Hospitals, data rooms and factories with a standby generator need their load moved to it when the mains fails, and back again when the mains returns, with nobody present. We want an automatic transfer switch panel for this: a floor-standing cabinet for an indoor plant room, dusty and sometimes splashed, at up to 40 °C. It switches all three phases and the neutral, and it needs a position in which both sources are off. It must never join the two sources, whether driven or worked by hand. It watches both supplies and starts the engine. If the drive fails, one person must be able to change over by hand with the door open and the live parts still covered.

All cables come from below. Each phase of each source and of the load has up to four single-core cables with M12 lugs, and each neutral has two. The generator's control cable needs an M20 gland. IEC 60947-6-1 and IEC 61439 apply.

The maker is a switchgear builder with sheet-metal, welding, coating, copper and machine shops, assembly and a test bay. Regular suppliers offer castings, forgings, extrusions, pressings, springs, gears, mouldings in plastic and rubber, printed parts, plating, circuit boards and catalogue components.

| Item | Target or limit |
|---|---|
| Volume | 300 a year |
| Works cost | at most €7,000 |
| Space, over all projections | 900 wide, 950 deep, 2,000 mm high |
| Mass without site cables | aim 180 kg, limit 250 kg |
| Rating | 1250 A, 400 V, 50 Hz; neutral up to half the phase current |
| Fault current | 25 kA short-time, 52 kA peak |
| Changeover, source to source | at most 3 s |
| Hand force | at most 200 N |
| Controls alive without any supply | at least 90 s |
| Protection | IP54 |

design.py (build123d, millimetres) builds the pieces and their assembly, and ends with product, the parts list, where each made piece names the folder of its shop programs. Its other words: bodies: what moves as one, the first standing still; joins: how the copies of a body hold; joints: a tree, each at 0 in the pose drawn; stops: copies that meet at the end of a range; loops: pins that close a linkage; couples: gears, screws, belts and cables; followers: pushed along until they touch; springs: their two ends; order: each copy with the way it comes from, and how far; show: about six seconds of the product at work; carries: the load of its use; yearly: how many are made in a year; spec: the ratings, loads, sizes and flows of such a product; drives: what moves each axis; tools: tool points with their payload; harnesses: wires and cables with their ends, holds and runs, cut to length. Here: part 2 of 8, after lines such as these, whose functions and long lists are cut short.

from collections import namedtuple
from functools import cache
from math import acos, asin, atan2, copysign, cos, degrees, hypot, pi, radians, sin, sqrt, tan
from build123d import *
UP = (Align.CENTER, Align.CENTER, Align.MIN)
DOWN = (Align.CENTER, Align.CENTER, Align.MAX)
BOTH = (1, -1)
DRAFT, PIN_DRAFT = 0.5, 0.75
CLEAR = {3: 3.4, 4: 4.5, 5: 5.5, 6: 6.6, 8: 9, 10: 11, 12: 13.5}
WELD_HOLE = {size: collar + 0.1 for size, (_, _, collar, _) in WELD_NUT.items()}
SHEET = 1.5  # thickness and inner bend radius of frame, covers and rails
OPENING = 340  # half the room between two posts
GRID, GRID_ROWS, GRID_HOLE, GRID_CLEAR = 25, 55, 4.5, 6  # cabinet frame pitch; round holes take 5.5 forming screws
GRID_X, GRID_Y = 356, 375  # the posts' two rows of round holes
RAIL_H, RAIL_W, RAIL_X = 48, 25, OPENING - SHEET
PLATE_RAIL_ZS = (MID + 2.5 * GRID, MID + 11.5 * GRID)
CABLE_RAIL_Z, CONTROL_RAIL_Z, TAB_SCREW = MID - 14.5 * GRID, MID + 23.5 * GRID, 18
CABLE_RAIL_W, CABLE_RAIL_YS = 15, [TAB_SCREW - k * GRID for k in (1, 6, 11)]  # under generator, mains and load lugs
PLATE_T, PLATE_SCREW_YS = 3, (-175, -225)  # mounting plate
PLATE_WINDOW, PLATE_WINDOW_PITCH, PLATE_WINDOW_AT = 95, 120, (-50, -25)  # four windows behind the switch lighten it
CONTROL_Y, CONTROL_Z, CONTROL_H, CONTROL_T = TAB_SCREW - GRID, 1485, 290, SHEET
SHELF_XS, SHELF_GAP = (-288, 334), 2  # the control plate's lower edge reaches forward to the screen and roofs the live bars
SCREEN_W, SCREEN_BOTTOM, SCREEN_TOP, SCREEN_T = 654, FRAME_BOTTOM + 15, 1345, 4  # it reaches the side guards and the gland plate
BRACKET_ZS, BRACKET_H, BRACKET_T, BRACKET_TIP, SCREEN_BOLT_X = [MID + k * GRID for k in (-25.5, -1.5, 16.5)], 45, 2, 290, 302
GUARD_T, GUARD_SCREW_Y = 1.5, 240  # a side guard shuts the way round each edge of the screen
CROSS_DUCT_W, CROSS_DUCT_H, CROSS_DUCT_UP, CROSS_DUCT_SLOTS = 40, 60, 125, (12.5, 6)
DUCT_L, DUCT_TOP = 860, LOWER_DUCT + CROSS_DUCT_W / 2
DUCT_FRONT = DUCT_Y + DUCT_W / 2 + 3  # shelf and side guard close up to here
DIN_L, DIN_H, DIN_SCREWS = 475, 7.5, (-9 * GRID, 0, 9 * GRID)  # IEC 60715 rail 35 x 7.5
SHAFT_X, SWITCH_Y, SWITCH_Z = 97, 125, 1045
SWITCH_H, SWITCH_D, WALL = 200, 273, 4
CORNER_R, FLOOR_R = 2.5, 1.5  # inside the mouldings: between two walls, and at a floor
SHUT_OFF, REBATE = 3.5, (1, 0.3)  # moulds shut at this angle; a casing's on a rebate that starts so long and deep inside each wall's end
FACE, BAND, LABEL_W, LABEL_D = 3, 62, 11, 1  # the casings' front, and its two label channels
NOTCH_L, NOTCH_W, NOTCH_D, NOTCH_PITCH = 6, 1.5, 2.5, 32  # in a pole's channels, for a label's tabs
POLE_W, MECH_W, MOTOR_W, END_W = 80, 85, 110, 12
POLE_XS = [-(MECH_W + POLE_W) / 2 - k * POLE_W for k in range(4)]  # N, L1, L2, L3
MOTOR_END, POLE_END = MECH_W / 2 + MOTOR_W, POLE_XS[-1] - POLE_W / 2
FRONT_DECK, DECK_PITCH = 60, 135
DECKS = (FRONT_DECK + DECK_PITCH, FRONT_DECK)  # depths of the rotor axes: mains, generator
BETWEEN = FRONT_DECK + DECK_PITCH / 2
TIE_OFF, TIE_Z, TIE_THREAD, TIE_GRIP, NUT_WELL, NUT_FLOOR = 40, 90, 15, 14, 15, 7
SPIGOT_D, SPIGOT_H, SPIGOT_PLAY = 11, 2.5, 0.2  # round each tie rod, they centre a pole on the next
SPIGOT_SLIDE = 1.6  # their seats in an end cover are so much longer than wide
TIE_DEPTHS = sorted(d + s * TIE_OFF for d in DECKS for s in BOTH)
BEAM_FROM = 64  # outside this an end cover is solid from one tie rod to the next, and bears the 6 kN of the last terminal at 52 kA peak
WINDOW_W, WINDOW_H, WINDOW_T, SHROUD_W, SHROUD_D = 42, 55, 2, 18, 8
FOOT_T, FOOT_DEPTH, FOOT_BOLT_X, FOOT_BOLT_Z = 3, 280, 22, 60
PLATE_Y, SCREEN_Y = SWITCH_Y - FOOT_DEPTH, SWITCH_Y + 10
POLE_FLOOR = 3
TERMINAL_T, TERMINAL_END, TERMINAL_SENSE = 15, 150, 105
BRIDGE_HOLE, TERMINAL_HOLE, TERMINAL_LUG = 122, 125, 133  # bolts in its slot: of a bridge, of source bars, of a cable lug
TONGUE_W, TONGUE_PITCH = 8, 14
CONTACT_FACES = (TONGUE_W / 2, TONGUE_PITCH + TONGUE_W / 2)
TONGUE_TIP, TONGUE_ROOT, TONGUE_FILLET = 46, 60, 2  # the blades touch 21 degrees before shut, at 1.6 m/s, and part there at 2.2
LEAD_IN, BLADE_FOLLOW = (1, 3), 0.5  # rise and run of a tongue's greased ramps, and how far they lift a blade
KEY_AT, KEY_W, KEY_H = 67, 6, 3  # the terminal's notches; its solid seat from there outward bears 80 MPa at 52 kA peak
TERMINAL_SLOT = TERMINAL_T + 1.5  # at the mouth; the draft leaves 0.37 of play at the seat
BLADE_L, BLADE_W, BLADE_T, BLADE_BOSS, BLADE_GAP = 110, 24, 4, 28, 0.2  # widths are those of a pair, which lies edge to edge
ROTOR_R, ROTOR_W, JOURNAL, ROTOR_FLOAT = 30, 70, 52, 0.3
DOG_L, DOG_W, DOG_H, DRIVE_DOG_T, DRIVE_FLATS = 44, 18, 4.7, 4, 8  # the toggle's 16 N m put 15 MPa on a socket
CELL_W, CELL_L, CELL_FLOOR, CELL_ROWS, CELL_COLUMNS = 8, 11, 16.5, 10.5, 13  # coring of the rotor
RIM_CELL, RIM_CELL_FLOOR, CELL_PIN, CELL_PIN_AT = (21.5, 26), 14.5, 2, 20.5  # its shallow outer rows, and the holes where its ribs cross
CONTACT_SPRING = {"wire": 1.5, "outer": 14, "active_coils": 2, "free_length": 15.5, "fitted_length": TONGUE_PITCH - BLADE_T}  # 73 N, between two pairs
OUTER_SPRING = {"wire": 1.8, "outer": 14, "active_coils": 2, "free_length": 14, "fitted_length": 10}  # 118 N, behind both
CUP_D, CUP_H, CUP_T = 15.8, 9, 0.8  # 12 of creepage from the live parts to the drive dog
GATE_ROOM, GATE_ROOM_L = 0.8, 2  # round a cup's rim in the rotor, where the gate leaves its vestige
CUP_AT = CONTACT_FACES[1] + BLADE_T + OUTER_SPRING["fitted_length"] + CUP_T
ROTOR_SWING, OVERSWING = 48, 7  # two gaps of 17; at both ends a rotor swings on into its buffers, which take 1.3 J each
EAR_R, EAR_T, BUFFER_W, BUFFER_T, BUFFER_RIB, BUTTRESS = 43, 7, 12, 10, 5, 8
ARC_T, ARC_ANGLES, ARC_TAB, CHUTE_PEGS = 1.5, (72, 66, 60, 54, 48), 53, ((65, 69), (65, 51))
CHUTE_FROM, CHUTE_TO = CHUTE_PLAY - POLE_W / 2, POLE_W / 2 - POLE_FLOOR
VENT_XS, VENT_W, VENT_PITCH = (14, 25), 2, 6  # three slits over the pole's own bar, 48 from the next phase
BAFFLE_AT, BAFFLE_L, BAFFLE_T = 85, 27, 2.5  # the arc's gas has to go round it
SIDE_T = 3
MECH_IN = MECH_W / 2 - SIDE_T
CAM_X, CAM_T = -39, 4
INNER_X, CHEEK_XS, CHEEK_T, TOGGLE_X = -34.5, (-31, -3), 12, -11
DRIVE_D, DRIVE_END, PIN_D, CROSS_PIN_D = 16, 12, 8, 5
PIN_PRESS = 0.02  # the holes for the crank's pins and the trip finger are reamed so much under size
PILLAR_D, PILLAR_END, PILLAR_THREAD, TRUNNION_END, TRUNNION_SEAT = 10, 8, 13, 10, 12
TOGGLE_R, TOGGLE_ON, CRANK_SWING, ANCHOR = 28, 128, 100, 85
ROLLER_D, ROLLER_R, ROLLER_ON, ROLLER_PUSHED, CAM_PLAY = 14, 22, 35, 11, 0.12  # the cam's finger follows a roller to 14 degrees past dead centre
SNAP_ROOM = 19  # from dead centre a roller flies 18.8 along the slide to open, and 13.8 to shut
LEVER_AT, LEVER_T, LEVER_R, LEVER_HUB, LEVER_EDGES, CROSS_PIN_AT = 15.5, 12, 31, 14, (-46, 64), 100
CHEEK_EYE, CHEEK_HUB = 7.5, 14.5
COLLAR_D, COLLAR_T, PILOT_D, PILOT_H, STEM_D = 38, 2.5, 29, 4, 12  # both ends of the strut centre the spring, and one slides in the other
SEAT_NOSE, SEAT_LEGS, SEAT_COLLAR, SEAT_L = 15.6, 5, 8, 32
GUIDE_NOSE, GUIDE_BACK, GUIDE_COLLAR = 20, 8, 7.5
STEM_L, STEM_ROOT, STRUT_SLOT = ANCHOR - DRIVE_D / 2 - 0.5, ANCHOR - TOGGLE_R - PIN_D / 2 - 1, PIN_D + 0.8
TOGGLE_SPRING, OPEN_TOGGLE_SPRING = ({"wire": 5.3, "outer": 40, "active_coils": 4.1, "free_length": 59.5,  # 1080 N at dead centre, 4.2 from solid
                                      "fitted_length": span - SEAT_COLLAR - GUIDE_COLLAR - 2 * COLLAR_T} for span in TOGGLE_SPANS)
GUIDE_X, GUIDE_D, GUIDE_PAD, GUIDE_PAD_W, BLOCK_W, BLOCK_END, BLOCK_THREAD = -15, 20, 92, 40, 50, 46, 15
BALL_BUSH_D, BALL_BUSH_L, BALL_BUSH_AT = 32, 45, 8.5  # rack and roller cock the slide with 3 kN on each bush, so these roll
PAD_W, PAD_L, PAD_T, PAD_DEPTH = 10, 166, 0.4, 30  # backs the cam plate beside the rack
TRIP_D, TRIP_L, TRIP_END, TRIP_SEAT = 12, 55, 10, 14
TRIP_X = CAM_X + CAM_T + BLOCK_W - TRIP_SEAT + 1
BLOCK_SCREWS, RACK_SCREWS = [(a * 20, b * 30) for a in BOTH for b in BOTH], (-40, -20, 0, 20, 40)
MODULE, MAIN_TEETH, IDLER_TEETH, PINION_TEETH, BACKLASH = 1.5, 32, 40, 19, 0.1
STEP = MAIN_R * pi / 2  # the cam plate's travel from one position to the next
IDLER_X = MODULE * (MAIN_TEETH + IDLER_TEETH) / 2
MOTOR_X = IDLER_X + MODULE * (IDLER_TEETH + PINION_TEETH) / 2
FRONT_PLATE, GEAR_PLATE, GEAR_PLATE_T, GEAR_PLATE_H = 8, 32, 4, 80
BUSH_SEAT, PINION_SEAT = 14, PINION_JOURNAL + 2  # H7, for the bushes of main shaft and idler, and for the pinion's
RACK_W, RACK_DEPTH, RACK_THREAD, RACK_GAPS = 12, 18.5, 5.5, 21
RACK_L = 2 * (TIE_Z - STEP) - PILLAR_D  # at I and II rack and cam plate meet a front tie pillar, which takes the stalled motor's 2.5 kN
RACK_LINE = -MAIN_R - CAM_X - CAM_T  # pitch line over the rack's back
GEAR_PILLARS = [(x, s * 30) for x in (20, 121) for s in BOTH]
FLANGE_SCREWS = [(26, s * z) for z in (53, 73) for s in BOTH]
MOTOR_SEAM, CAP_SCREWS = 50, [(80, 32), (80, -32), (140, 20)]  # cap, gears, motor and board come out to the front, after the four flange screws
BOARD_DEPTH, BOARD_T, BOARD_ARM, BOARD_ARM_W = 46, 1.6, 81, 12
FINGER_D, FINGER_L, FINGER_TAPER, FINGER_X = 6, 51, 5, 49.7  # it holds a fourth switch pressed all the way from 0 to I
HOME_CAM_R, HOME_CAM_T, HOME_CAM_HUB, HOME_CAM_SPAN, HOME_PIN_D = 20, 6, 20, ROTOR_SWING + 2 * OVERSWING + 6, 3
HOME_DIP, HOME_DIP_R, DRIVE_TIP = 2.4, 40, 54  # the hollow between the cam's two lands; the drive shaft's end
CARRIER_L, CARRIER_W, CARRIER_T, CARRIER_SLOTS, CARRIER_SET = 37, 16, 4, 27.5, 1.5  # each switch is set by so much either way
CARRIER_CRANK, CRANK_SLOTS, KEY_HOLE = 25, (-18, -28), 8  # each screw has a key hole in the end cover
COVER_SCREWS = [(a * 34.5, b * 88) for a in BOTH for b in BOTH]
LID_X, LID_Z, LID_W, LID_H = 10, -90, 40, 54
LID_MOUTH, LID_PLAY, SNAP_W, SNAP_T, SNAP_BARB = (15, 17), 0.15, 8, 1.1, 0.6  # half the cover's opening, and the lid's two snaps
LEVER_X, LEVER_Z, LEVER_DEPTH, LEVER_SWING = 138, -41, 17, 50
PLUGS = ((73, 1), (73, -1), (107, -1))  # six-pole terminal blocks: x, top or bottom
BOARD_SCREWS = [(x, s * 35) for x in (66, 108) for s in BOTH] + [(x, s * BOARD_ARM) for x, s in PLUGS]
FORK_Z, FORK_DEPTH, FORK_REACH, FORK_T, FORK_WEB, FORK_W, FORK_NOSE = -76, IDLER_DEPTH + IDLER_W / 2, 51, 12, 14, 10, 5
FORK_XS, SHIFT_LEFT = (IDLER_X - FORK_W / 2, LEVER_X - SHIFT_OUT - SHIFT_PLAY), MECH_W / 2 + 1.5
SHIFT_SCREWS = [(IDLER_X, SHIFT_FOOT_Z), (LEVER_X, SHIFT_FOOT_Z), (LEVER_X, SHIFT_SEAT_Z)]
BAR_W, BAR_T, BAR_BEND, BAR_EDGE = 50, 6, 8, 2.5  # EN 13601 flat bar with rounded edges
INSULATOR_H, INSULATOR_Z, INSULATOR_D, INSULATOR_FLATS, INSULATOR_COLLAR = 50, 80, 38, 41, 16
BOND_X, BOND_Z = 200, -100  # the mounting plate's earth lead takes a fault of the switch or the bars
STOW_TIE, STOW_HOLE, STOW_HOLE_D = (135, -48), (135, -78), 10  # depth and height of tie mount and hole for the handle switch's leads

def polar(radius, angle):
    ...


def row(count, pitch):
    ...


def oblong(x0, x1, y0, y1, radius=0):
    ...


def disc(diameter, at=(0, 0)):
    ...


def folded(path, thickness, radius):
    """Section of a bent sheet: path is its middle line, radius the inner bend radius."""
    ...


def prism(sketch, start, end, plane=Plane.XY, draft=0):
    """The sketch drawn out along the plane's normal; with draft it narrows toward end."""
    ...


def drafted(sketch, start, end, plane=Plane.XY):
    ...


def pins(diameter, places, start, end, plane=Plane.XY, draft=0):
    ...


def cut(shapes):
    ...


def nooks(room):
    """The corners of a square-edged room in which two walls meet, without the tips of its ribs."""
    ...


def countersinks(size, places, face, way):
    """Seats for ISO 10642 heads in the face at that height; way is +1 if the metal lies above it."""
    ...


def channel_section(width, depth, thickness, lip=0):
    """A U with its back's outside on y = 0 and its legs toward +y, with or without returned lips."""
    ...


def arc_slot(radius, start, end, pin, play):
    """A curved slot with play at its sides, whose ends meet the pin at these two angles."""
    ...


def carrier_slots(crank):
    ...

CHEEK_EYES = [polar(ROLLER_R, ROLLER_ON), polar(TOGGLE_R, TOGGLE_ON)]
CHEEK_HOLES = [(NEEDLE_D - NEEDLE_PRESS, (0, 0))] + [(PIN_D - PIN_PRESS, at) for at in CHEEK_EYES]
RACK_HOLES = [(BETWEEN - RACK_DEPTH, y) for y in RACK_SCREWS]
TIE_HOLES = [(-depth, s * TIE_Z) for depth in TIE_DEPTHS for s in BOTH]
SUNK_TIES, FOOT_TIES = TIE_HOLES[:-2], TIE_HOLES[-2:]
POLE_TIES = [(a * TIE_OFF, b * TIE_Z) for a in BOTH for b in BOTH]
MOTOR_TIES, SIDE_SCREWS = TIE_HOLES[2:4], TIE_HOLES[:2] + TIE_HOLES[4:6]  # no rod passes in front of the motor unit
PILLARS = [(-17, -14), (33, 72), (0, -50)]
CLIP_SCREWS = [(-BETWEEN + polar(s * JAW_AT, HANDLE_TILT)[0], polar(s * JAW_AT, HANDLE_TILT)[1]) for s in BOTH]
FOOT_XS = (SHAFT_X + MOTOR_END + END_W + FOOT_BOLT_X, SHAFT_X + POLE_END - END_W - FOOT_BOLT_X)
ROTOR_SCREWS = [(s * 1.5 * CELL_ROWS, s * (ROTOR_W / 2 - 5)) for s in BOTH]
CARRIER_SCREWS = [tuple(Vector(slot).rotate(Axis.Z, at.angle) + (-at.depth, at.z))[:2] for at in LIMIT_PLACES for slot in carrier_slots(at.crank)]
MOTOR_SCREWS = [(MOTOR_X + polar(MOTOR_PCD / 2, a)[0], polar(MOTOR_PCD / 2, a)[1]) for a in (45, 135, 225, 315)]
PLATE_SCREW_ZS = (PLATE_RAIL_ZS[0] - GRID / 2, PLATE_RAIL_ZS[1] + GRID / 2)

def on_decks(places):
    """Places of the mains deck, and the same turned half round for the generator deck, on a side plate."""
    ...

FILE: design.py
def make_side_rail():
    """Runs along x, its web's outside on z = 0; the web goes on past the legs as two tabs."""
    with BuildPart() as rail:
        add(prism(channel_section(RAIL_H, RAIL_W, SHEET), 2 - OPENING, OPENING - 2, Plane.YZ))
        extrude(oblong(-GRID_Y - 8, GRID_Y + 8, 4 - RAIL_H / 2, RAIL_H / 2 - 4), SHEET)
        with BuildSketch():
            with GridLocations(GRID, GRID, 26, 2):
                Rectangle(11, 10)
            with GridLocations(GRID, GRID, 27, 2):
                Circle(GRID_HOLE / 2)
            with GridLocations(2 * GRID_Y, GRID, 2, 2):  # slots take up the welded frame's scatter
                SlotOverall(GRID_CLEAR + 3, GRID_CLEAR)
        extrude(amount=SHEET, mode=Mode.SUBTRACT)
        with BuildSketch(Plane.XZ):
            with Locations((0, 14)), GridLocations(GRID, 0, 26, 1):
                Rectangle(11, 10)
        extrude(amount=RAIL_H, both=True, mode=Mode.SUBTRACT)
    return rail.part


def make_cable_rail():
    """Spans the side rails along x, its web's outside on z = 0; the slots take the M8 cleats of the site's cables."""
    tab, legs = RAIL_H / 2 - 3 * SHEET, RAIL_X - 3 * SHEET
    with BuildPart() as rail:
        add(prism(channel_section(RAIL_H, CABLE_RAIL_W, SHEET), -legs, legs, Plane.YZ))
        add(prism(channel_section(2 * RAIL_X, TAB_SCREW + 9, SHEET), -tab, tab, Plane.XZ))
        with BuildSketch():
            with GridLocations(GRID, 0, 25, 1):
                SlotOverall(18, CLEAR[8])
        extrude(amount=SHEET, mode=Mode.SUBTRACT)
        cut(pins(GRID_CLEAR, [(s * GRID / 2, TAB_SCREW) for s in BOTH], -RAIL_X, RAIL_X, Plane.YZ))
    return rail.part


def make_mounting_plate():
    """Front on z = 0, y upward from the switch's shaft; cut down where the load bars pass over it."""
    bottom, top = PLATE_RAIL_ZS[0] - RAIL_H / 2 - SWITCH_Z, PLATE_RAIL_ZS[1] + RAIL_H / 2 - SWITCH_Z
    with BuildPart() as plate:
        add(prism(channel_section(2 * RAIL_X, PLATE_Y - PLATE_SCREW_YS[1] + 12, PLATE_T), -bottom, -top, Plane.XZ))
        cut(prism(oblong(SHAFT_X + POLE_END - 15, SHAFT_X - 25, SWITCH_H / 2, top + 20, 10), 0, PLATE_T))
        with BuildSketch():
            with Locations(PLATE_WINDOW_AT), GridLocations(PLATE_WINDOW_PITCH, 0, 4, 1):
                RectangleRounded(PLATE_WINDOW, PLATE_WINDOW, 10)
        extrude(amount=PLATE_T, mode=Mode.SUBTRACT)
        cut(pins(CLEAR[10], [(SHAFT_X + x, INSULATOR_Z) for x in POLE_XS], 0, PLATE_T))
        cut(pins(8, [(x, s * FOOT_BOLT_Z) for x in FOOT_XS for s in BOTH] + [(BOND_X, BOND_Z)], 0, PLATE_T))
        cut(pins(6, [(z - SWITCH_Z, PLATE_Y - y) for y in PLATE_SCREW_YS for z in PLATE_SCREW_ZS], -RAIL_X, RAIL_X, Plane.YZ))
    return plate.part


def make_control_plate():
    t, shelf = CONTROL_T / 2, -CONTROL_H / 2 - 3 * CONTROL_T
    with BuildPart() as plate:
        add(prism(channel_section(2 * RAIL_X, 32, CONTROL_T), -CONTROL_H / 2, CONTROL_H / 2, Plane.XZ))
        add(prism(folded([(-CONTROL_H / 2, t), (shelf, t), (shelf, CONTROL_Y + SHELF_GAP - SCREEN_Y)], CONTROL_T, CONTROL_T), *SHELF_XS, Plane.YZ))
        add(prism(oblong(shelf - t, shelf + t, CONTROL_Y - DUCT_FRONT, CONTROL_Y + SHELF_GAP - SCREEN_Y), -SHELF_XS[1], 0, Plane.YZ))  # ahead of the duct
        cut(pins(3.4, [(x, z) for x in DIN_SCREWS for z in row(3, CROSS_DUCT_UP)], 0, CONTROL_T))
        cut(pins(GRID_CLEAR, [(CONTROL_RAIL_Z + s * GRID / 2 - CONTROL_Z, TAB_SCREW) for s in BOTH], -RAIL_X, RAIL_X, Plane.YZ))
    return plate.part


def make_screen_bracket():
    """The origin lies on the post's inner face and the screen's back."""
    t, reach = BRACKET_T / 2, GRID_Y - SCREEN_Y
    with BuildPart() as bracket:
        extrude(folded([(BRACKET_TIP - OPENING, -t), (-t, -t), (-t, reach + 8)], BRACKET_T, BRACKET_T), BRACKET_H / 2, both=True)
        fillet(bracket.edges().filter_by(Axis.Y).group_by(Axis.X)[0], 5)
        cut(pins(6, [(reach, s * GRID / 2) for s in BOTH], -BRACKET_T, 0, Plane.YZ))
        cut(pins(6, [(SCREEN_BOLT_X - OPENING, 0)], 0, BRACKET_T, Plane.XZ))
        cut(pins(3.4, [(GUARD_SCREW_Y - SCREEN_Y, 0)], -BRACKET_T, 0, Plane.YZ))
    return bracket.part


def make_screen():
    """Notched for the lever, the hub and the service lid; y counts from the switch's shaft."""
    with BuildPart() as screen:
        with BuildSketch():
            add(oblong(-SCREEN_W / 2, SCREEN_W / 2, SCREEN_BOTTOM - SWITCH_Z, SCREEN_TOP - SWITCH_Z))
            cut(oblong(SHAFT_X - 38, SCREEN_W, -60, 69))
            cut(oblong(SHAFT_X - 13, SHAFT_X + 27, -116, 0))
            fillet(vertices(), 4)
            with Locations(*[(s * SCREEN_BOLT_X, z - SWITCH_Z) for s in BOTH for z in BRACKET_ZS]):
                Circle(4, mode=Mode.SUBTRACT)
        extrude(amount=SCREEN_T)
    return screen.part


def make_side_guard():
    """From the screen forward to the post, and back over shelf and duct to the control plate; x is the cabinet's y, y counts as on the screen."""
    steps = ((SCREEN_Y + SCREEN_T + 1, SCREEN_BOTTOM), (DUCT_FRONT, CONTROL_Z - CONTROL_H / 2), (CONTROL_Y + 2, DUCT_TOP + 5))
    with BuildPart() as guard:
        with BuildSketch():
            add([oblong(back, OPENING + 5, bottom - SWITCH_Z, CONTROL_RAIL_Z - SWITCH_Z) for back, bottom in steps])
            fillet(vertices(), 4)
            with Locations(*[(GUARD_SCREW_Y, z - SWITCH_Z) for z in BRACKET_ZS]):
                Circle(CLEAR[5] / 2, mode=Mode.SUBTRACT)
        extrude(amount=GUARD_T)
    return guard.part


# ==== Poles. Their z runs along the rotor's axis, x toward the door and y upward.

def label_channels(front):
    return [oblong(front - LABEL_D, front, s * BAND, s * (BAND - LABEL_W)) for s in BOTH]


def casing_outline(front, back):
    with BuildSketch() as outline:
        add(oblong(back, front, -SWITCH_H / 2, SWITCH_H / 2))
        cut(label_channels(front))
    return outline.sketch


def label_notches():
    """On a pole's front, along the lower edge of each channel."""
    return [oblong(y, y + NOTCH_W, z - NOTCH_L / 2, z + NOTCH_L / 2) for y in (BAND - LABEL_W + 0.8, 0.8 - BAND) for z in row(3, NOTCH_PITCH)]


def arc_vents(side):
    """In a pole's top (side 1) or bottom (-1)."""
    return [oblong(side * VENT_XS[0], side * VENT_XS[1], z - VENT_W / 2, z + VENT_W / 2) for z in row(3, VENT_PITCH)]


def make_pole_housing():
    """A cup that its neighbour's floor closes."""
    mouth, floor, front, back = -POLE_W / 2, POLE_W / 2 - POLE_FLOOR, FRONT_DECK - FACE, FRONT_DECK - FACE - DECK_PITCH
    inside, slot, rib = SWITCH_H / 2 - WALL, TERMINAL_SLOT / 2, EAR_T + BUFFER_T
    with BuildPart() as housing:
        add(drafted(casing_outline(front, back), mouth, -mouth))
        with Locations((front - POLE_W * tan(radians(DRAFT)), 0, -mouth)):  # bevel at the joint to the next pole
            Box(1, SWITCH_H, 1, rotation=(0, 45, 0), mode=Mode.SUBTRACT)
        cut([drafted(notch, front, front - NOTCH_D, Plane.YZ) for notch in label_notches()])
        with BuildSketch(mode=Mode.PRIVATE) as room:
            add(oblong(back + WALL, front - WALL, -inside, inside))
            for s in BOTH:
                cut(oblong(-slot - 3, slot + 3, s * (KEY_AT - 2.4), s * inside))  # terminal's guide
                cut(oblong(0, s * BAFFLE_L, s * BAFFLE_AT, s * (BAFFLE_AT + BAFFLE_T)))
                for x in (-TIE_OFF, TIE_OFF):
                    cut(oblong(x - 7, x + 7, s * (TIE_Z - 7), s * inside))  # tie rod's sleeve
            fillet(nooks(room.face()), CORNER_R)
        cut(drafted(room.sketch, mouth, floor))
        fillet(housing.edges().filter_by_position(Axis.Z, floor - 0.01, floor + 0.01), FLOOR_R)
        for s in BOTH:
            cut(drafted(oblong(-slot, slot, s * (KEY_AT - 8), s * SWITCH_H), mouth, BAR_W / 2 - KEY_H))  # leaves a key for the terminal's notch
            cut(drafted(oblong(-slot, slot, s * (KEY_AT + 2.2), s * SWITCH_H), mouth, BAR_W / 2))
            cut([drafted(vent, -s * SWITCH_H / 2, -s * (inside - 1), Plane.XZ) for vent in arc_vents(s)])
        add(drafted(disc(JOURNAL + 6), floor, ROTOR_W / 2 + ROTOR_FLOAT))
        cut(prism(disc(JOURNAL + 0.5), 0, -mouth))
        for s, angle in zip(BOTH, (-ROTOR_SWING, 0)):  # ribs behind the buffers, open and shut
            with BuildSketch(mode=Mode.PRIVATE) as tee:
                with Locations((s * rib, EAR_R - BUFFER_W / 2)):
                    add([oblong(0, s * BUFFER_RIB, -BUFFER_W / 2 - 2, BUFFER_W / 2 + 2), oblong(0, s * (BUFFER_RIB + BUTTRESS), -WALL / 2, WALL / 2)])
            with PolarLocations(0, 2, angle):
                add(drafted(tee.sketch, floor, floor - BUFFER_W - 2))
        add(pins(4, [polar(s * r, a) for r, a in CHUTE_PEGS for s in BOTH], floor, floor - ARC_T))
        add(pins(SPIGOT_D, POLE_TIES, mouth, mouth - SPIGOT_H, draft=DRAFT))
        cut(pins(SPIGOT_D + SPIGOT_PLAY, POLE_TIES, -mouth, -mouth - SPIGOT_H - SPIGOT_PLAY, draft=DRAFT))
        cut(pins(7.8, POLE_TIES, mouth - SPIGOT_H, -mouth, draft=DRAFT))
        cut(drafted(oblong(-WINDOW_H / 2, WINDOW_H / 2, -WINDOW_W / 2, WINDOW_W / 2), front, front - 0.5 - WINDOW_T, Plane.YZ))
        cut(drafted(oblong(2 - WINDOW_H / 2, WINDOW_H / 2 - 2, 2 - WINDOW_W / 2, WINDOW_W / 2 - 2), front, front - 2 * WALL, Plane.YZ))
        cut([drafted(oblong(s * (SWITCH_H / 2 - 2), s * SWITCH_H, -SHROUD_W / 2, SHROUD_W / 2), front, front - SHROUD_D, Plane.YZ)
             for s in BOTH])  # seats for terminal shrouds
    return housing.part


def make_pole_window():
    with BuildPart() as pane:
        with BuildSketch():
            RectangleRounded(WINDOW_W - 0.4, WINDOW_H - 0.4, 1)
        extrude(amount=WINDOW_T)
    return pane.part


def make_terminal():
    """Lies flat, y from the rotor's axis: three contact tongues, two notches for the keys, an M12 slot and an M4 thread."""
    (inner, outer), (rise, run) = CONTACT_FACES, LEAD_IN
    with BuildPart() as terminal:
        with BuildSketch():
            add(oblong(-BAR_W / 2, BAR_W / 2, TONGUE_TIP, TERMINAL_END))
            for s in BOTH:
                cut(oblong(s * inner, s * (outer - TONGUE_W), 0, TONGUE_ROOT, TONGUE_FILLET))
                cut(oblong(s * outer, s * BAR_W, 0, TONGUE_ROOT, TONGUE_FILLET))
                cut(oblong(s * (BAR_W / 2 - KEY_H), s * BAR_W, KEY_AT - KEY_W / 2, KEY_AT + KEY_W / 2))
            SlotCenterPoint((0, (BRIDGE_HOLE + TERMINAL_LUG) / 2), (0, TERMINAL_LUG), CLEAR[12], mode=Mode.SUBTRACT)
            cut(disc(4, (0, TERMINAL_SENSE)))
        extrude(amount=TERMINAL_T / 2, both=True)
        with BuildSketch(Plane.XZ):  # lead-ins for the blades
            with Locations(*[(a * x, b * TERMINAL_T / 2) for x in (inner, outer) for a in BOTH for b in BOTH]):
                Polygon((rise, 0), (0, run), (-rise, 0), (0, -run))
        extrude(amount=TONGUE_FILLET + 1 - TONGUE_ROOT, mode=Mode.SUBTRACT)
    return terminal.part


def make_terminal_wedge():  # closes the terminal's slot
    with BuildPart() as wedge:
        with BuildSketch(mode=Mode.PRIVATE) as outline:
            add(oblong(-POLE_W / 2, -BAR_W / 2, KEY_AT - KEY_W / 2 + 0.1, SWITCH_H / 2 - 1))
            add(oblong(-BAR_W / 2, KEY_H - BAR_W / 2, KEY_AT - KEY_W / 2 + 0.1, KEY_AT + KEY_W / 2 - 0.1))
        for s in BOTH:
            add(drafted(outline.sketch, 0, s * (TERMINAL_T / 2 + 0.4)))
    return wedge.part


def blade_outline(play=0):
    with BuildSketch() as outline:
        RectangleRounded(BLADE_W + 2 * play, BLADE_L, 8)
        Circle(BLADE_BOSS / 2 + play)  # locates it in the rotor
        fillet([v for v in vertices() if 1 < abs(v.Y) < BLADE_BOSS / 2], 5 - play)
    return outline.sketch


def make_blade():
    """One of a pair; each finds its own seat on the tongues, and the springs bear on both."""
    with BuildPart() as blade:
        with BuildSketch():
            add(blade_outline())
            cut(oblong(-BLADE_W, BLADE_GAP / 2, -BLADE_L, BLADE_L))
            fillet(vertices().group_by(Axis.X)[0], BLADE_T / 2)
        extrude(amount=BLADE_T / 2, both=True)
    return blade.part


def half_round(radius, start, end, width=None):
    """Half a cylinder about z on the +x side, with draft on its flat faces."""
    half = width / 2 if width else radius + 1
    with BuildPart() as solid:
        add(drafted(oblong(-half, half, start, end), 0, radius + 1, Plane.YZ))
        Cylinder(radius, 2 * POLE_W, rotation=(0, 0, 180), mode=Mode.INTERSECT)
    return solid.part


def blade_slots():
    """They follow a blade's outline with 0.1 of play; open blades rest on the lands between them."""
    with BuildPart() as slots:
        add([drafted(oblong(-BLADE_L / 2, BLADE_L / 2, s * (face - BLADE_FOLLOW), s * (face + BLADE_T + 0.6)), 0, BLADE_BOSS, Plane.YZ)
             for face in CONTACT_FACES for s in BOTH])
        extrude(blade_outline(0.1), POLE_W / 2, both=True, mode=Mode.INTERSECT)
    return slots.solids()


def rotor_drum():
    """Its flats give it draft at the joint, and let the mould shut round the blades' slots."""
    lean, flat = ROTOR_R * tan(radians(SHUT_OFF)), ROTOR_R - 0.5
    with BuildPart() as drum:
        add(half_round(ROTOR_R, -ROTOR_W / 2, ROTOR_W / 2))
        with BuildSketch():
            Polygon((0, -flat), (ROTOR_R, lean - flat), (ROTOR_R, flat - lean), (0, flat), align=None)
        extrude(amount=ROTOR_W, both=True, mode=Mode.INTERSECT)
    return drum.part


def socket_end():
    """The journal's end round the dog's socket; the core forms it, so its draft runs toward the joint."""
    return Plane((JOURNAL / 2, 0, POLE_W / 2 - ROTOR_FLOAT), z_dir=(-tan(radians(DRAFT)), 0, 1))


def make_rotor_half():
    """Two like halves close round eight blades and four springs; a dog drives the next pole."""
    end, half, (inner, outer) = POLE_W / 2, ROTOR_W / 2, CONTACT_FACES
    with BuildPart() as rotor:
        add(rotor_drum())
        add([drafted(oblong(s * (ROTOR_R - 2), s * EAR_R, half - BUFFER_W, half), 0, EAR_T, Plane.YZ) for s in BOTH])  # ears for the buffers
        add(half_round(JOURNAL / 2, 0, end + 1))
        split(bisect_by=socket_end(), keep=Keep.BOTTOM)
        add(half_round(JOURNAL / 2 + 2.5, ROTOR_FLOAT - end, 0))
        add(half_round(DOG_L / 2, -end - DOG_H, 0, DOG_W))
        cut(half_round(DOG_L / 2 + 0.1, half, end + 1, DOG_W + 0.2))
        cut([half_round(CONTACT_SPRING["outer"] / 2 + 0.3, s * inner, s * outer) for s in BOTH])
        cut([half_round(CUP_D / 2 + 0.3, s * outer, s * (CUP_AT + 0.05)) for s in BOTH])
        cut([half_round(CUP_D / 2 + GATE_ROOM, s * outer, s * (CUP_AT - CUP_H + GATE_ROOM_L)) for s in BOTH])
        for slot in blade_slots():
            cut(slot)
        for z in row(4, CELL_COLUMNS):
            ends = z - CELL_L / 2, z + CELL_L / 2
            cut([drafted(oblong(y - CELL_W / 2, y + CELL_W / 2, *ends, 3), ROTOR_R, CELL_FLOOR, Plane.YZ) for y in row(4, CELL_ROWS)]
                + [drafted(oblong(s * RIM_CELL[0], s * RIM_CELL[1], *ends, 2), ROTOR_R, RIM_CELL_FLOOR, Plane.YZ) for s in BOTH])
        cut(pins(CELL_PIN, [(s * CELL_PIN_AT, z) for s in BOTH for z in row(3, CELL_COLUMNS)], ROTOR_R, CELL_FLOOR, Plane.YZ, DRAFT))
        cut(pins(6.2, [(a * y, z) for y, z in ROTOR_SCREWS for a in BOTH], ROTOR_R, CELL_FLOOR, Plane.YZ, PIN_DRAFT))
        cut(pins(3.5, ROTOR_SCREWS, CELL_FLOOR, 0, Plane.YZ, PIN_DRAFT))
        cut(pins(2.45, [(-y, z) for y, z in ROTOR_SCREWS], 0, 10, Plane.YZ, PIN_DRAFT))
    return rotor.part


def make_rotor_buffer():
    with BuildPart() as pad:
        with BuildSketch():
            RectangleRounded(BUFFER_W, BUFFER_W, 1.5)
        extrude(amount=BUFFER_T)
    return pad.part


def coil(spring):
    with BuildPart() as tube:
        Cylinder(spring["outer"] / 2, spring["fitted_length"], align=UP)
        Hole(spring["outer"] / 2 - spring["wire"])
    return tube.part


def make_spring_cup():
    """Insulates an outer contact spring from the joint of the rotor's halves."""
    with BuildPart() as cup:
        with BuildSketch():
            Circle(CUP_D / 2)
        extrude(amount=CUP_H, taper=-1)
        with BuildSketch(Plane.XY.offset(CUP_T)):
            Circle(CUP_D / 2 - CUP_T)
        extrude(amount=CUP_H, taper=-1, mode=Mode.SUBTRACT)
        fillet(cup.edges(Select.LAST).group_by(Axis.Z)[0], CUP_T / 4)
    return cup.part


def make_contact_spring():
    return coil(CONTACT_SPRING)


def make_outer_contact_spring():
    return coil(OUTER_SPRING)


def make_arc_plate():
    """x is the radius from the rotor's axis and y runs across the pole; the blades pass through its notch."""
    reach = CONTACT_FACES[1] + BLADE_T + 3
    with BuildPart() as plate:
        with BuildSketch():
            add(oblong(ARC_TAB - 8, ARC_TAB + 14, CHUTE_FROM + ARC_T, CHUTE_TO - ARC_T))
            add(oblong(ARC_TAB - 5, ARC_TAB + 5, CHUTE_FROM, CHUTE_TO))
            cut(oblong(0, BLADE_L / 2 + 3, -reach, reach, 2))
        extrude(amount=ARC_T / 2, both=True)
    return plate.part


def make_chute_cheek():
    """Its straight edge lets a shut rotor's blades pass on their way in."""
    first, last, edge = ARC_ANGLES[0] + 5, ARC_ANGLES[-1] - 5, BLADE_W / 2 + 0.3
    with BuildPart() as cheek:
        with BuildSketch():
            Polygon(polar(46.5, last), polar(62, last), polar(72, 48), polar(73, 62), polar(72, first), (edge, BLADE_L / 2), (edge, 44), align=None)
            for angle in ARC_ANGLES:
                with Locations(polar(ARC_TAB, angle)):
                    Rectangle(9.95, ARC_T, rotation=angle, mode=Mode.SUBTRACT)
            with Locations(*[polar(*peg) for peg in CHUTE_PEGS]):
                Circle(2.05, mode=Mode.SUBTRACT)
        extrude(amount=ARC_T)
    return cheek.part


# ==== Casings of mechanism and motor. Their x is the depth, reversed.

def casing_mouth(width, front):
    """The room between the free ends of a casing's walls, which it rebates; its back leans."""
    length, step = REBATE
    half = SWITCH_H / 2 - WALL + step + width * tan(radians(DRAFT))
    with BuildPart() as mouth:
        add(drafted(oblong(-SWITCH_D, 0, -half, half), width, 0))
        split(bisect_by=Plane((-front - length, 0, 0), z_dir=(1, 0, tan(radians(SHUT_OFF)))))
    return mouth.part


def casing_ring(width, front, ties, groove, pads=False):
    """Top, back and bottom walls, with a groove of that width at each of the ties."""
    inside, half = SWITCH_H / 2 - WALL, groove / 2
    with BuildPart() as ring:
        add(drafted(oblong(-SWITCH_D, -front, -SWITCH_H / 2, SWITCH_H / 2), 0, width))
        with BuildSketch(mode=Mode.PRIVATE) as room:
            add(oblong(WALL - SWITCH_D, 0, -inside, inside))
            for x, y in ties:
                s = 1 if y > 0 else -1
                cut(oblong(x - half - 3, x + half + 3, y - s * 3, s * inside))
                add(oblong(x - half, x + half, y - s * 6, y + s * half))
            for s in BOTH if pads else ():
                cut(oblong(-BETWEEN - GUIDE_PAD_W / 2, GUIDE_PAD_W / 2 - BETWEEN, s * GUIDE_PAD, s * inside))
            fillet(nooks(room.face()), CORNER_R)
        cut(drafted(room.sketch, 0, width))
        cut(casing_mouth(width, front))
    return ring.part


def make_mechanism_frame(reamed=True):
    with BuildPart() as frame:
        add(casing_ring(2 * MECH_IN, FRONT_PLATE, TIE_HOLES[2:], PILLAR_D + 1.6, pads=True))
        if reamed:
            cut(pins(GUIDE_D, [(-BETWEEN, MECH_IN + GUIDE_X)], -SWITCH_H, SWITCH_H, Plane.XZ))  # the guide rod's seats
    return frame.part


def make_motor_housing():
    return casing_ring(MOTOR_W, MOTOR_SEAM, MOTOR_TIES + FOOT_TIES, 8)


def spigot_seats(width):
    """Slots that point at their deck's axis: they centre the cover on it, however the two mouldings have shrunk."""
    with BuildSketch() as seats:
        with Locations(*[Location((x - depth, y), degrees(atan2(y, x))) for depth in DECKS for x, y in POLE_TIES]):
            SlotCenterToCenter(SPIGOT_SLIDE, width)
    return seats.sketch


def make_end_cover():
    """Flat toward the stack, on z = 0; rim, ribs, beams and bosses outside."""
    axes = [(-depth, 0) for depth in DECKS]
    with BuildPart() as cover:
        add(drafted(casing_outline(-FACE, -SWITCH_D), 0, END_W))
        for x0, x1 in ((WALL - SWITCH_D, -DECKS[0] - 2), (2 - DECKS[0], -DECKS[1] - 2), (2 - DECKS[1], -FACE - WALL)):
            cut([drafted(oblong(x0, x1, s * 2, s * (SWITCH_H / 2 - WALL)), END_W, WALL) for s in BOTH])
        add([drafted(oblong(x - TIE_OFF - 10.5, x + TIE_OFF + 10.5, s * BEAM_FROM, s * (TIE_Z + 9.8), 3), WALL, END_W) for x, _ in axes for s in BOTH])
        cut(pins(NUT_WELL, SUNK_TIES, END_W, NUT_FLOOR, draft=PIN_DRAFT))
        cut(drafted(spigot_seats(SPIGOT_D + SPIGOT_PLAY), 0, SPIGOT_H + SPIGOT_PLAY))
        add(pins(DOG_L + 8, axes, WALL, END_W, draft=PIN_DRAFT) + pins(13, CLIP_SCREWS, WALL, END_W, draft=PIN_DRAFT))
        cut(pins(CLEAR[6], TIE_HOLES, END_W, 0, draft=PIN_DRAFT) + pins(DOG_L + 0.4, axes, 0, DOG_H + 0.5, draft=PIN_DRAFT))
        cut(pins(3.3, CLIP_SCREWS, 2, END_W))
    return cover.part


def make_motor_end_cover():
    """The same moulding, drilled for the key that sets the limit switches and for the handle switch's leads."""
    with BuildPart() as cover:
        add(make_end_cover())
        cut(pins(KEY_HOLE, CARRIER_SCREWS, 0, WALL) + pins(STOW_HOLE_D, [(-STOW_HOLE[0], STOW_HOLE[1])], 0, WALL))
    return cover.part


def make_switch_foot():
    """Lies on an end cover under the nuts of the two rear rods."""
    t = FOOT_T / 2
    with BuildPart() as foot:
        section = folded([(14 - TIE_DEPTHS[-1], t), (t - FOOT_DEPTH, t), (t - FOOT_DEPTH, FOOT_BOLT_X + 13)], FOOT_T, FOOT_T)
        add(prism(section, -SWITCH_H / 2, SWITCH_H / 2, Plane.XZ))
        cut(pins(6.4, FOOT_TIES, 0, FOOT_T))
        cut(pins(CLEAR[8], [(s * FOOT_BOLT_Z, FOOT_BOLT_X) for s in BOTH], -FOOT_DEPTH, FOOT_T - FOOT_DEPTH, Plane.YZ))
    return foot.part

# ==== Toggle mechanism

def make_pole_side_plate():
    with BuildPart() as plate:
        with BuildSketch():
            add(oblong(-SWITCH_D, -FRONT_PLATE, -SWITCH_H / 2, SWITCH_H / 2, 1))
            cut(oblong(-FRONT_PLATE - GEAR_PLATE_T, 0, -20.1, 20.1))  # takes the front plate's tab
        extrude(amount=SIDE_T)
        cut(pins(6.2, TIE_HOLES, 0, SIDE_T) + pins(DRIVE_D, on_decks([(0, 0)]), 0, SIDE_T))
    return plate.part


def make_motor_side_plate():
    """Two flanges carry the gear train; the long slot guides the trip pin."""
    t, front = SIDE_T / 2, FRONT_PLATE + GEAR_PLATE_T
    flange = folded([(-front - 12, t), (-front - t, t), (-front - t, FLANGE_SCREWS[0][0] - MECH_IN - 9)], SIDE_T, SIDE_T)
    with BuildPart() as plate:
        with BuildSketch():
            add(oblong(-SWITCH_D, -FRONT_PLATE, -SWITCH_H / 2, SWITCH_H / 2, 1))
            cut(oblong(-front - 8, 0, -83, 83, 1))
            cut(oblong(-GEAR_PLATE - GEAR_PLATE_T - 1, 0, -GEAR_PLATE_H / 2 - 1, GEAR_PLATE_H / 2 + 1, 1))
            with Locations((-BETWEEN, 0)):
                SlotCenterToCenter(2 * STEP + 2, TRIP_D + 0.2, rotation=90, mode=Mode.SUBTRACT)
        extrude(amount=SIDE_T)
        add([prism(flange, s * 45, s * 80, Plane.XZ) for s in BOTH])
        cut(pins(6.2, TIE_HOLES + on_decks(PILLARS), 0, SIDE_T))
        cut(pins(DRIVE_END, on_decks([(0, 0)]), 0, SIDE_T) + pins(TRUNNION_END, on_decks([(0, ANCHOR)]), 0, SIDE_T))
        cut(pins(3, CARRIER_SCREWS, 0, SIDE_T))
        cut(pins(WELD_HOLE[5], [(z, x - MECH_IN) for x, z in FLANGE_SCREWS], -front, -front - SIDE_T, Plane.YZ))
    return plate.part


def make_inner_plate():
    x, y = PILLARS[1]
    with BuildPart() as plate:
        with BuildSketch():
            add([oblong(-29, 29, PILLARS[2][1] - 10, ANCHOR + 10, 5), oblong(0, x + 8, y - 9, y + 9, 5)])
            cut(arc_slot(ROLLER_R, ROLLER_ON - CRANK_SWING - OVERSWING, ROLLER_ON + OVERSWING, PIN_D, 0.4))  # its ends back up the buffers
        extrude(amount=SIDE_T)
        cut(pins(DRIVE_D, [(0, 0)], 0, SIDE_T) + pins(TRUNNION_END, [(0, ANCHOR)], 0, SIDE_T) + pins(PILLAR_END, PILLARS, 0, SIDE_T))
    return plate.part


def make_pillar():
    length = MECH_IN - INNER_X
    with BuildPart() as pillar:
        Cylinder((PILLAR_END + 0.04) / 2, SIDE_T, align=UP)  # pressed into the inner plate
        chamfer(pillar.edges().sort_by(Axis.Z)[0], 0.3)
        add(prism(disc(PILLAR_D), SIDE_T, length))
        with Locations((0, 0, length)):
            Hole(3, PILLAR_THREAD)
    return pillar.part


def make_tie_pillar():
    """Spaces the side plates, and takes a rod or screw in each end."""
    with BuildPart() as pillar:
        Cylinder(PILLAR_D / 2, 2 * MECH_IN)
        chamfer(pillar.edges().filter_by(GeomType.CIRCLE), 0.3)
        with Locations(*pillar.faces().filter_by(Plane.XY)):
            Hole(3, TIE_THREAD)
    return pillar.part


def make_drive_shaft():
    """z counts from the mechanism's middle; the needles run on its h6 length, its flats carry the drive dog and its thin end the position cam."""
    with BuildPart() as shaft:
        add(prism(disc(DRIVE_D - 0.05), -MECH_W / 2 - DOG_H, 0))
        add(prism(disc(DRIVE_D - 0.01), CHEEK_XS[0], MECH_IN - 0.1))
        add(prism(disc(DRIVE_END - 0.05), 0, DRIVE_TIP))
        chamfer([shaft.edges().sort_by(Axis.Z)[k] for k in (0, -1)], 0.5)
        cut([prism(oblong(-DRIVE_D, DRIVE_D, s * DRIVE_FLATS / 2, s * DRIVE_D), -MECH_W, -MECH_W / 2 - ROTOR_FLOAT) for s in BOTH])
        with Locations(Pos(0, 0, LEVER_AT) * Rot(0, 0, CROSS_PIN_AT) * Rot(0, 90, 0)):
            Hole(CROSS_PIN_D / 2)
        with Locations(Pos(0, 0, FINGER_X) * Rot(0, 0, ROTOR_SWING / 2) * Rot(0, 90, 0)):
            Hole(HOME_PIN_D / 2)
    return shaft.part


def make_position_cam():
    """Hangs toward -y when its rotor is half way; its pin lies along x."""
    with BuildPart() as cam:
        with BuildSketch():
            Circle(HOME_CAM_R)
            Polygon((0, 0), *[polar(2 * HOME_CAM_R, -90 - s * HOME_CAM_SPAN / 2) for s in BOTH], align=None, mode=Mode.INTERSECT)
            Circle(HOME_CAM_HUB / 2)
            cut([disc(2 * HOME_DIP_R, (0, HOME_DIP - HOME_CAM_R - HOME_DIP_R)), disc(DRIVE_END)])
        extrude(amount=HOME_CAM_T / 2, both=True)
        cut(pins(HOME_PIN_D, [(0, 0)], -HOME_CAM_R, HOME_CAM_R, Plane.YZ))
    return cam.part


def make_drive_dog():
    """Spreads the shaft's torque over the whole socket of the first rotor."""
    with BuildPart() as dog:
        with BuildSketch():
            Circle(DOG_L / 2)
            Rectangle(DOG_L + 2, DOG_W - 0.3, mode=Mode.INTERSECT)  # the socket narrows toward its ends
        extrude(amount=DRIVE_DOG_T)
        with BuildSketch():
            Circle(DRIVE_D / 2 + 0.05)
            Rectangle(DOG_L, DRIVE_FLATS + 0.1, mode=Mode.INTERSECT)
        extrude(amount=DRIVE_DOG_T, mode=Mode.SUBTRACT)
    return dog.part


def make_drive_lever():
    """The crank's pin has lost motion in its slot."""
    play = degrees(CAM_PLAY / ROLLER_R)
    with BuildPart() as lever:
        with BuildSketch():
            Circle(LEVER_R)
            Polygon((0, 0), *[polar(3 * LEVER_R, angle) for angle in LEVER_EDGES], align=None, mode=Mode.INTERSECT)
            Circle(LEVER_HUB)
            fillet([v for v in vertices() if abs(v.Y) > 0.1], 3.5)
            Circle(DRIVE_D / 2, mode=Mode.SUBTRACT)
            cut(arc_slot(ROLLER_R, ROLLER_ON - CRANK_SWING + ROTOR_SWING - play, ROLLER_ON + play, PIN_D, 0.2))
        extrude(amount=LEVER_T / 2, both=True)
        with Locations(Rot(0, 0, CROSS_PIN_AT) * Rot(0, 90, 0)):
            Hole(CROSS_PIN_D / 2)
    return lever.part


def make_crank_cheek():
    with BuildPart() as cheek:
        with BuildSketch():
            Circle(CHEEK_HUB)
            for x, y in CHEEK_EYES:
                SlotCenterPoint((x / 2, y / 2), (x, y), 2 * CHEEK_EYE)
        extrude(amount=CHEEK_T)
        cut([prism(disc(d, at), 0, CHEEK_T) for d, at in CHEEK_HOLES])
    return cheek.part


def make_roller():
    with BuildPart() as roller:
        Cylinder(ROLLER_D / 2, CAM_T + 0.6, align=UP)
        chamfer(roller.edges().filter_by(GeomType.CIRCLE), 0.2)
        Hole(PIN_D / 2 + 0.025)
    return roller.part


def strut_end(nose, back, collar):
    """A round nose about the origin, and a collar and pilot for the spring toward +z."""
    with BuildPart() as end:
        add(prism(disc(nose), -back, collar))
        chamfer(end.edges().sort_by(Axis.Z)[0], (nose - STEM_D) / 4 - 0.3)
        add([prism(disc(COLLAR_D), collar, collar + COLLAR_T), prism(disc(PILOT_D), collar, collar + COLLAR_T + PILOT_H)])
    return end.part


def strut_slot(root, way):
    """For the toggle pin, which lies along y: round at its root, and open toward +z (way 1) or -z (-1)."""
    with BuildPart() as slot:
        with BuildSketch(Plane.XZ):
            with Locations((0, root + way * TOGGLE_R)):
                SlotOverall(2 * TOGGLE_R, STRUT_SLOT, rotation=90)
        extrude(amount=SEAT_NOSE, both=True)
    return slot.part


def make_spring_guide():
    """Hangs from the trunnion; its stem runs through the spring seat and straddles the toggle pin."""
    with BuildPart() as guide:
        add(strut_end(GUIDE_NOSE, GUIDE_BACK, GUIDE_COLLAR))
        add(prism(disc(STEM_D - 0.1), GUIDE_COLLAR, STEM_L))
        chamfer(guide.edges().sort_by(Axis.Z)[-1], 0.4)
        cut([prism(disc(TRUNNION_SEAT), -GUIDE_NOSE, GUIDE_NOSE, Plane.XZ), strut_slot(STEM_ROOT, 1)])
    return guide.part


def make_spring_seat():
    """Its saddle rides on the toggle pin, between the crank's cheeks."""
    with BuildPart() as seat:
        add(strut_end(SEAT_NOSE, SEAT_LEGS, SEAT_COLLAR))
        add(prism(disc(SEAT_NOSE), SEAT_COLLAR, SEAT_L))
        chamfer(seat.edges().sort_by(Axis.Z)[-1], 0.6)
        Hole(STEM_D / 2)
        cut(strut_slot(PIN_D / 2, -1))
    return seat.part


def make_trunnion():
    """z counts from the mechanism's middle; the spring guide is pressed on against its shoulder."""
    with BuildPart() as trunnion:
        add(prism(disc(TRUNNION_END - 0.05), INNER_X, MECH_W / 2))
        chamfer(trunnion.edges().filter_by(GeomType.CIRCLE), 0.4)
        add(prism(disc(TRUNNION_SEAT - 0.1), INNER_X + SIDE_T + 0.1, 0))
        with Locations((0, 0, TOGGLE_X - GUIDE_NOSE / 2)):  # the guide's seat, and its lead-in
            Cylinder(TRUNNION_SEAT / 2 + 0.015, GUIDE_NOSE, align=UP)
            Cone(TRUNNION_SEAT / 2 - 0.05, TRUNNION_SEAT / 2 + 0.015, 1, align=DOWN)
        add(prism(disc(14), TOGGLE_X + GUIDE_NOSE / 2, MECH_IN - 0.1))
    return trunnion.part


def make_toggle_spring():
    return coil(TOGGLE_SPRING)


def make_open_toggle_spring():
    """The same spring, as long as it stands in the open deck."""
    return coil(OPEN_TOGGLE_SPRING)


def make_cam_plate():
    """Each end has a notch that takes a crank past dead centre, and a straight lane that locks it open.
    The notch is SNAP_ROOM wider than the roller, so that the spring throws the crank all the way."""
    shaft, roller = DECK_PITCH / 2, ROLLER_D / 2
    lane = shaft - polar(ROLLER_R, CRANK_SWING - ROLLER_ON)[0] - roller - CAM_PLAY
    finger = STEP - polar(ROLLER_R, ROLLER_PUSHED)[1] + roller
    corner, bottom, (far, near) = finger - ROLLER_D - SNAP_ROOM, shaft - ROLLER_R - roller - 0.5, (shaft + s * (DRIVE_D / 2 + 0.5) for s in BOTH)
    front, window, tip = BETWEEN - RACK_DEPTH + RACK_W / 2, STEP + DRIVE_D / 2 + 1, near + 1
    with BuildPart() as plate:
        with BuildSketch():
            Polygon((front, -RACK_L / 2), (front, RACK_L / 2), (96, RACK_L / 2), (88, 56), (42, 56), (35, BLOCK_END), (-lane, BLOCK_END),
                    (-lane, -corner), (-bottom, -corner), (-bottom, -finger), (-tip, -finger), (-tip, -56), (-42, -56), (-35, -BLOCK_END),
                    (35, -BLOCK_END), (42, -56), (88, -56), (96, -RACK_L / 2), align=None)
            Polygon((far, -window), (far, window), (tip, window), (tip, finger), (bottom, finger), (bottom, corner),
                    (lane, corner), (lane, -30), (near, -30), (near, -window), align=None, mode=Mode.SUBTRACT)
            fillet([v for v in vertices() if abs(abs(v.X) - bottom) > 0.01], 1.6)
            fillet([v for v in vertices() if abs(abs(v.X) - bottom) < 0.01], roller + 0.5)
        extrude(amount=CAM_T)
        cut(countersinks(5, BLOCK_SCREWS, 0, 1))
        cut(countersinks(4, RACK_HOLES, 0, 1))
    return plate.part


def make_rack():
    """Along y with its back on z = 0 and a gap at its middle."""
    slope = tan(radians(20))
    half = (pi * MODULE / 2 + BACKLASH) / 2
    root, tip = half - 1.25 * MODULE * slope, half + MODULE * slope
    with BuildPart() as rack:
        Box(RACK_W, RACK_L, RACK_LINE + MODULE, align=UP)
        with BuildSketch(Plane.YZ):
            with Locations((0, RACK_LINE)), GridLocations(pi * MODULE, 0, RACK_GAPS, 1):
                Polygon((-root, -1.25 * MODULE), (root, -1.25 * MODULE), (tip, MODULE), (-tip, MODULE), align=None)
        extrude(amount=RACK_W, both=True, mode=Mode.SUBTRACT)
        cut(pins(4, [(0, y) for y in RACK_SCREWS], 0, RACK_THREAD))
    return rack.part


def make_slide_block():
    """Along y, with the face that takes the cam plate on z = 0."""
    bore = [(0, GUIDE_X - CAM_X - CAM_T)]
    with BuildPart() as block:
        Box(BLOCK_W, 2 * BLOCK_END, BLOCK_W, align=UP)
        cut(pins(GUIDE_D + 2, bore, -BLOCK_END, BLOCK_END, Plane.XZ))
        cut([seat for s in BOTH for seat in pins(BALL_BUSH_D, bore, s * BALL_BUSH_AT, s * BLOCK_END, Plane.XZ)])
        cut(pins(5, BLOCK_SCREWS, 0, BLOCK_THREAD) + pins(TRIP_END, [(0, 0)], BLOCK_W - TRIP_SEAT, BLOCK_W))
    return block.part


def make_slide_pad():
    with BuildPart() as pad:
        Box(PAD_W, PAD_L, PAD_T, align=UP)
    return pad.part


def make_guide_rod():
    with BuildPart() as rod:
        Cylinder((GUIDE_D - 0.02) / 2, SWITCH_H + 8)
        chamfer(rod.edges().filter_by(GeomType.CIRCLE), 0.6)
        with BuildSketch(*[Plane.XY.offset(s * (SWITCH_H + CIRCLIP_T) / 2) for s in BOTH]):  # DIN 471 grooves
            Circle(GUIDE_D)
            Circle(CIRCLIP_GROOVE / 2, mode=Mode.SUBTRACT)
        extrude(amount=CIRCLIP_SLOT / 2, both=True, mode=Mode.SUBTRACT)
    return rod.part


def make_trip_pin():
    with BuildPart() as pin:
        Cylinder((TRIP_END + 0.04) / 2, TRIP_L, align=UP)  # pressed into the slide block, up to the shoulder
        add(prism(disc(TRIP_D), TRIP_SEAT - 1, TRIP_L))
        chamfer([pin.edges().sort_by(Axis.Z)[k] for k in (0, -1)], 0.6)
        cut(pins(FINGER_D - PIN_PRESS, [(0, FINGER_X - TRIP_X)], -TRIP_D, TRIP_D, Plane.XZ))
    return pin.part


def make_trip_finger():
    """Pressed through the trip pin, whose axis is its origin."""
    with BuildPart() as finger:
        add(prism(disc(FINGER_D), -TRIP_D / 2, FINGER_L))
        chamfer(finger.edges().sort_by(Axis.Z)[0], 0.5)
        with Locations((0, 0, FINGER_L)):
            Cone(FINGER_D / 2, 0.6, FINGER_TAPER, align=UP)
    return finger.part


def carrier(outline, crank):
    """Lies under a limit switch, with the same origin; its slots let the switching point be set."""
    with BuildPart() as plate:
        with BuildSketch():
            add(outline)
            fillet(vertices(), 2)
            with Locations(*carrier_slots(crank)):
                SlotCenterToCenter(2 * CARRIER_SET, CLEAR[3], rotation=90, mode=Mode.SUBTRACT)
        extrude(amount=CARRIER_T)
        with GridLocations(LIMIT_PITCH, 0, 2, 1):
            Hole(1)
    return plate.part


def make_limit_carrier():
    return carrier(oblong(-CARRIER_L / 2, CARRIER_L / 2, -CARRIER_W / 2, CARRIER_W / 2), 0)


def make_cranked_carrier():
    (near, far), half = CRANK_SLOTS, CARRIER_W / 2
    return carrier([oblong(-LIMIT_L / 2, 18, -half, half), oblong(8, 18, far, 0), oblong(8, CARRIER_CRANK + 5, far - 6, near + 6)], 1)


# ==== Gear train and front. Their z is the depth, x and y are the switch's x and z.

def fork_way():
    """The shift fork's jaw swings into both plates."""
    return oblong(FORK_XS[0] - 1.5, FORK_XS[0] + FORK_W + 1.5, FORK_Z, FORK_Z + FORK_REACH + FORK_NOSE)


def make_front_plate():
    with BuildPart() as plate:
        with BuildSketch():
            add(oblong(0.3 - MECH_IN, MECH_IN - 0.3, -94, 94))
            add(oblong(0, MOTOR_END - 3, -94, GEAR_PLATE_H / 2))
            cut(oblong(MECH_IN - 0.3, SHIFT_LEFT, -SWITCH_H, -80))  # clears the motor side plate
            cut([oblong(FORK_XS[0] - 1.5, FORK_XS[1] - 3, FORK_Z - 3, -42), fork_way()])
            cut(oblong(LID_X - LID_MOUTH[0] - 3, LID_X + LID_MOUTH[0] + 3, -SWITCH_H, LID_Z + 7))  # lets a grease nozzle in behind the lid
            fillet(vertices(), 2)
            add(oblong(-MECH_W / 2, 0, -20, 20))
            cut(oblong(LEVER_X - 5.5, LEVER_X + 5.5, LEVER_Z - 18, LEVER_Z + 18, 1))
        extrude(amount=GEAR_PLATE_T)
        cut(pins(BUSH_SEAT, [(0, 0), (IDLER_X, 0)], 0, GEAR_PLATE_T) + pins(PINION_SEAT, [(MOTOR_X, 0)], 0, GEAR_PLATE_T))
        cut(pins(4, COVER_SCREWS + CAP_SCREWS + SHIFT_SCREWS, 0, GEAR_PLATE_T))
        cut(countersinks(5, GEAR_PILLARS + FLANGE_SCREWS, 0, 1))
    return plate.part


def make_gear_plate():
    half = GEAR_PLATE_H / 2
    with BuildPart() as plate:
        with BuildSketch():
            Polygon((-12, -11), (11, -11), (11, -half), (129, -half), (129, half), (11, half), (-12, 9), align=None)  # notched for the front crank
            cut(fork_way())
            fillet(vertices(), 4)
            for x, s in PLUGS:  # an arm backs the board at each terminal block
                SlotCenterPoint((x, s * BOARD_ARM / 2), (x, s * BOARD_ARM), BOARD_ARM_W)
        extrude(amount=GEAR_PLATE_T)
        cut(pins(BUSH_SEAT, [(0, 0), (IDLER_X, 0)], 0, GEAR_PLATE_T) + pins(32.1, [(MOTOR_X, 0)], 0, GEAR_PLATE_T))
        cut(pins(3, BOARD_SCREWS, 0, GEAR_PLATE_T))
        cut(countersinks(5, MOTOR_SCREWS, 0, 1))
        cut(countersinks(5, GEAR_PILLARS, GEAR_PLATE_T, -1))
    return plate.part
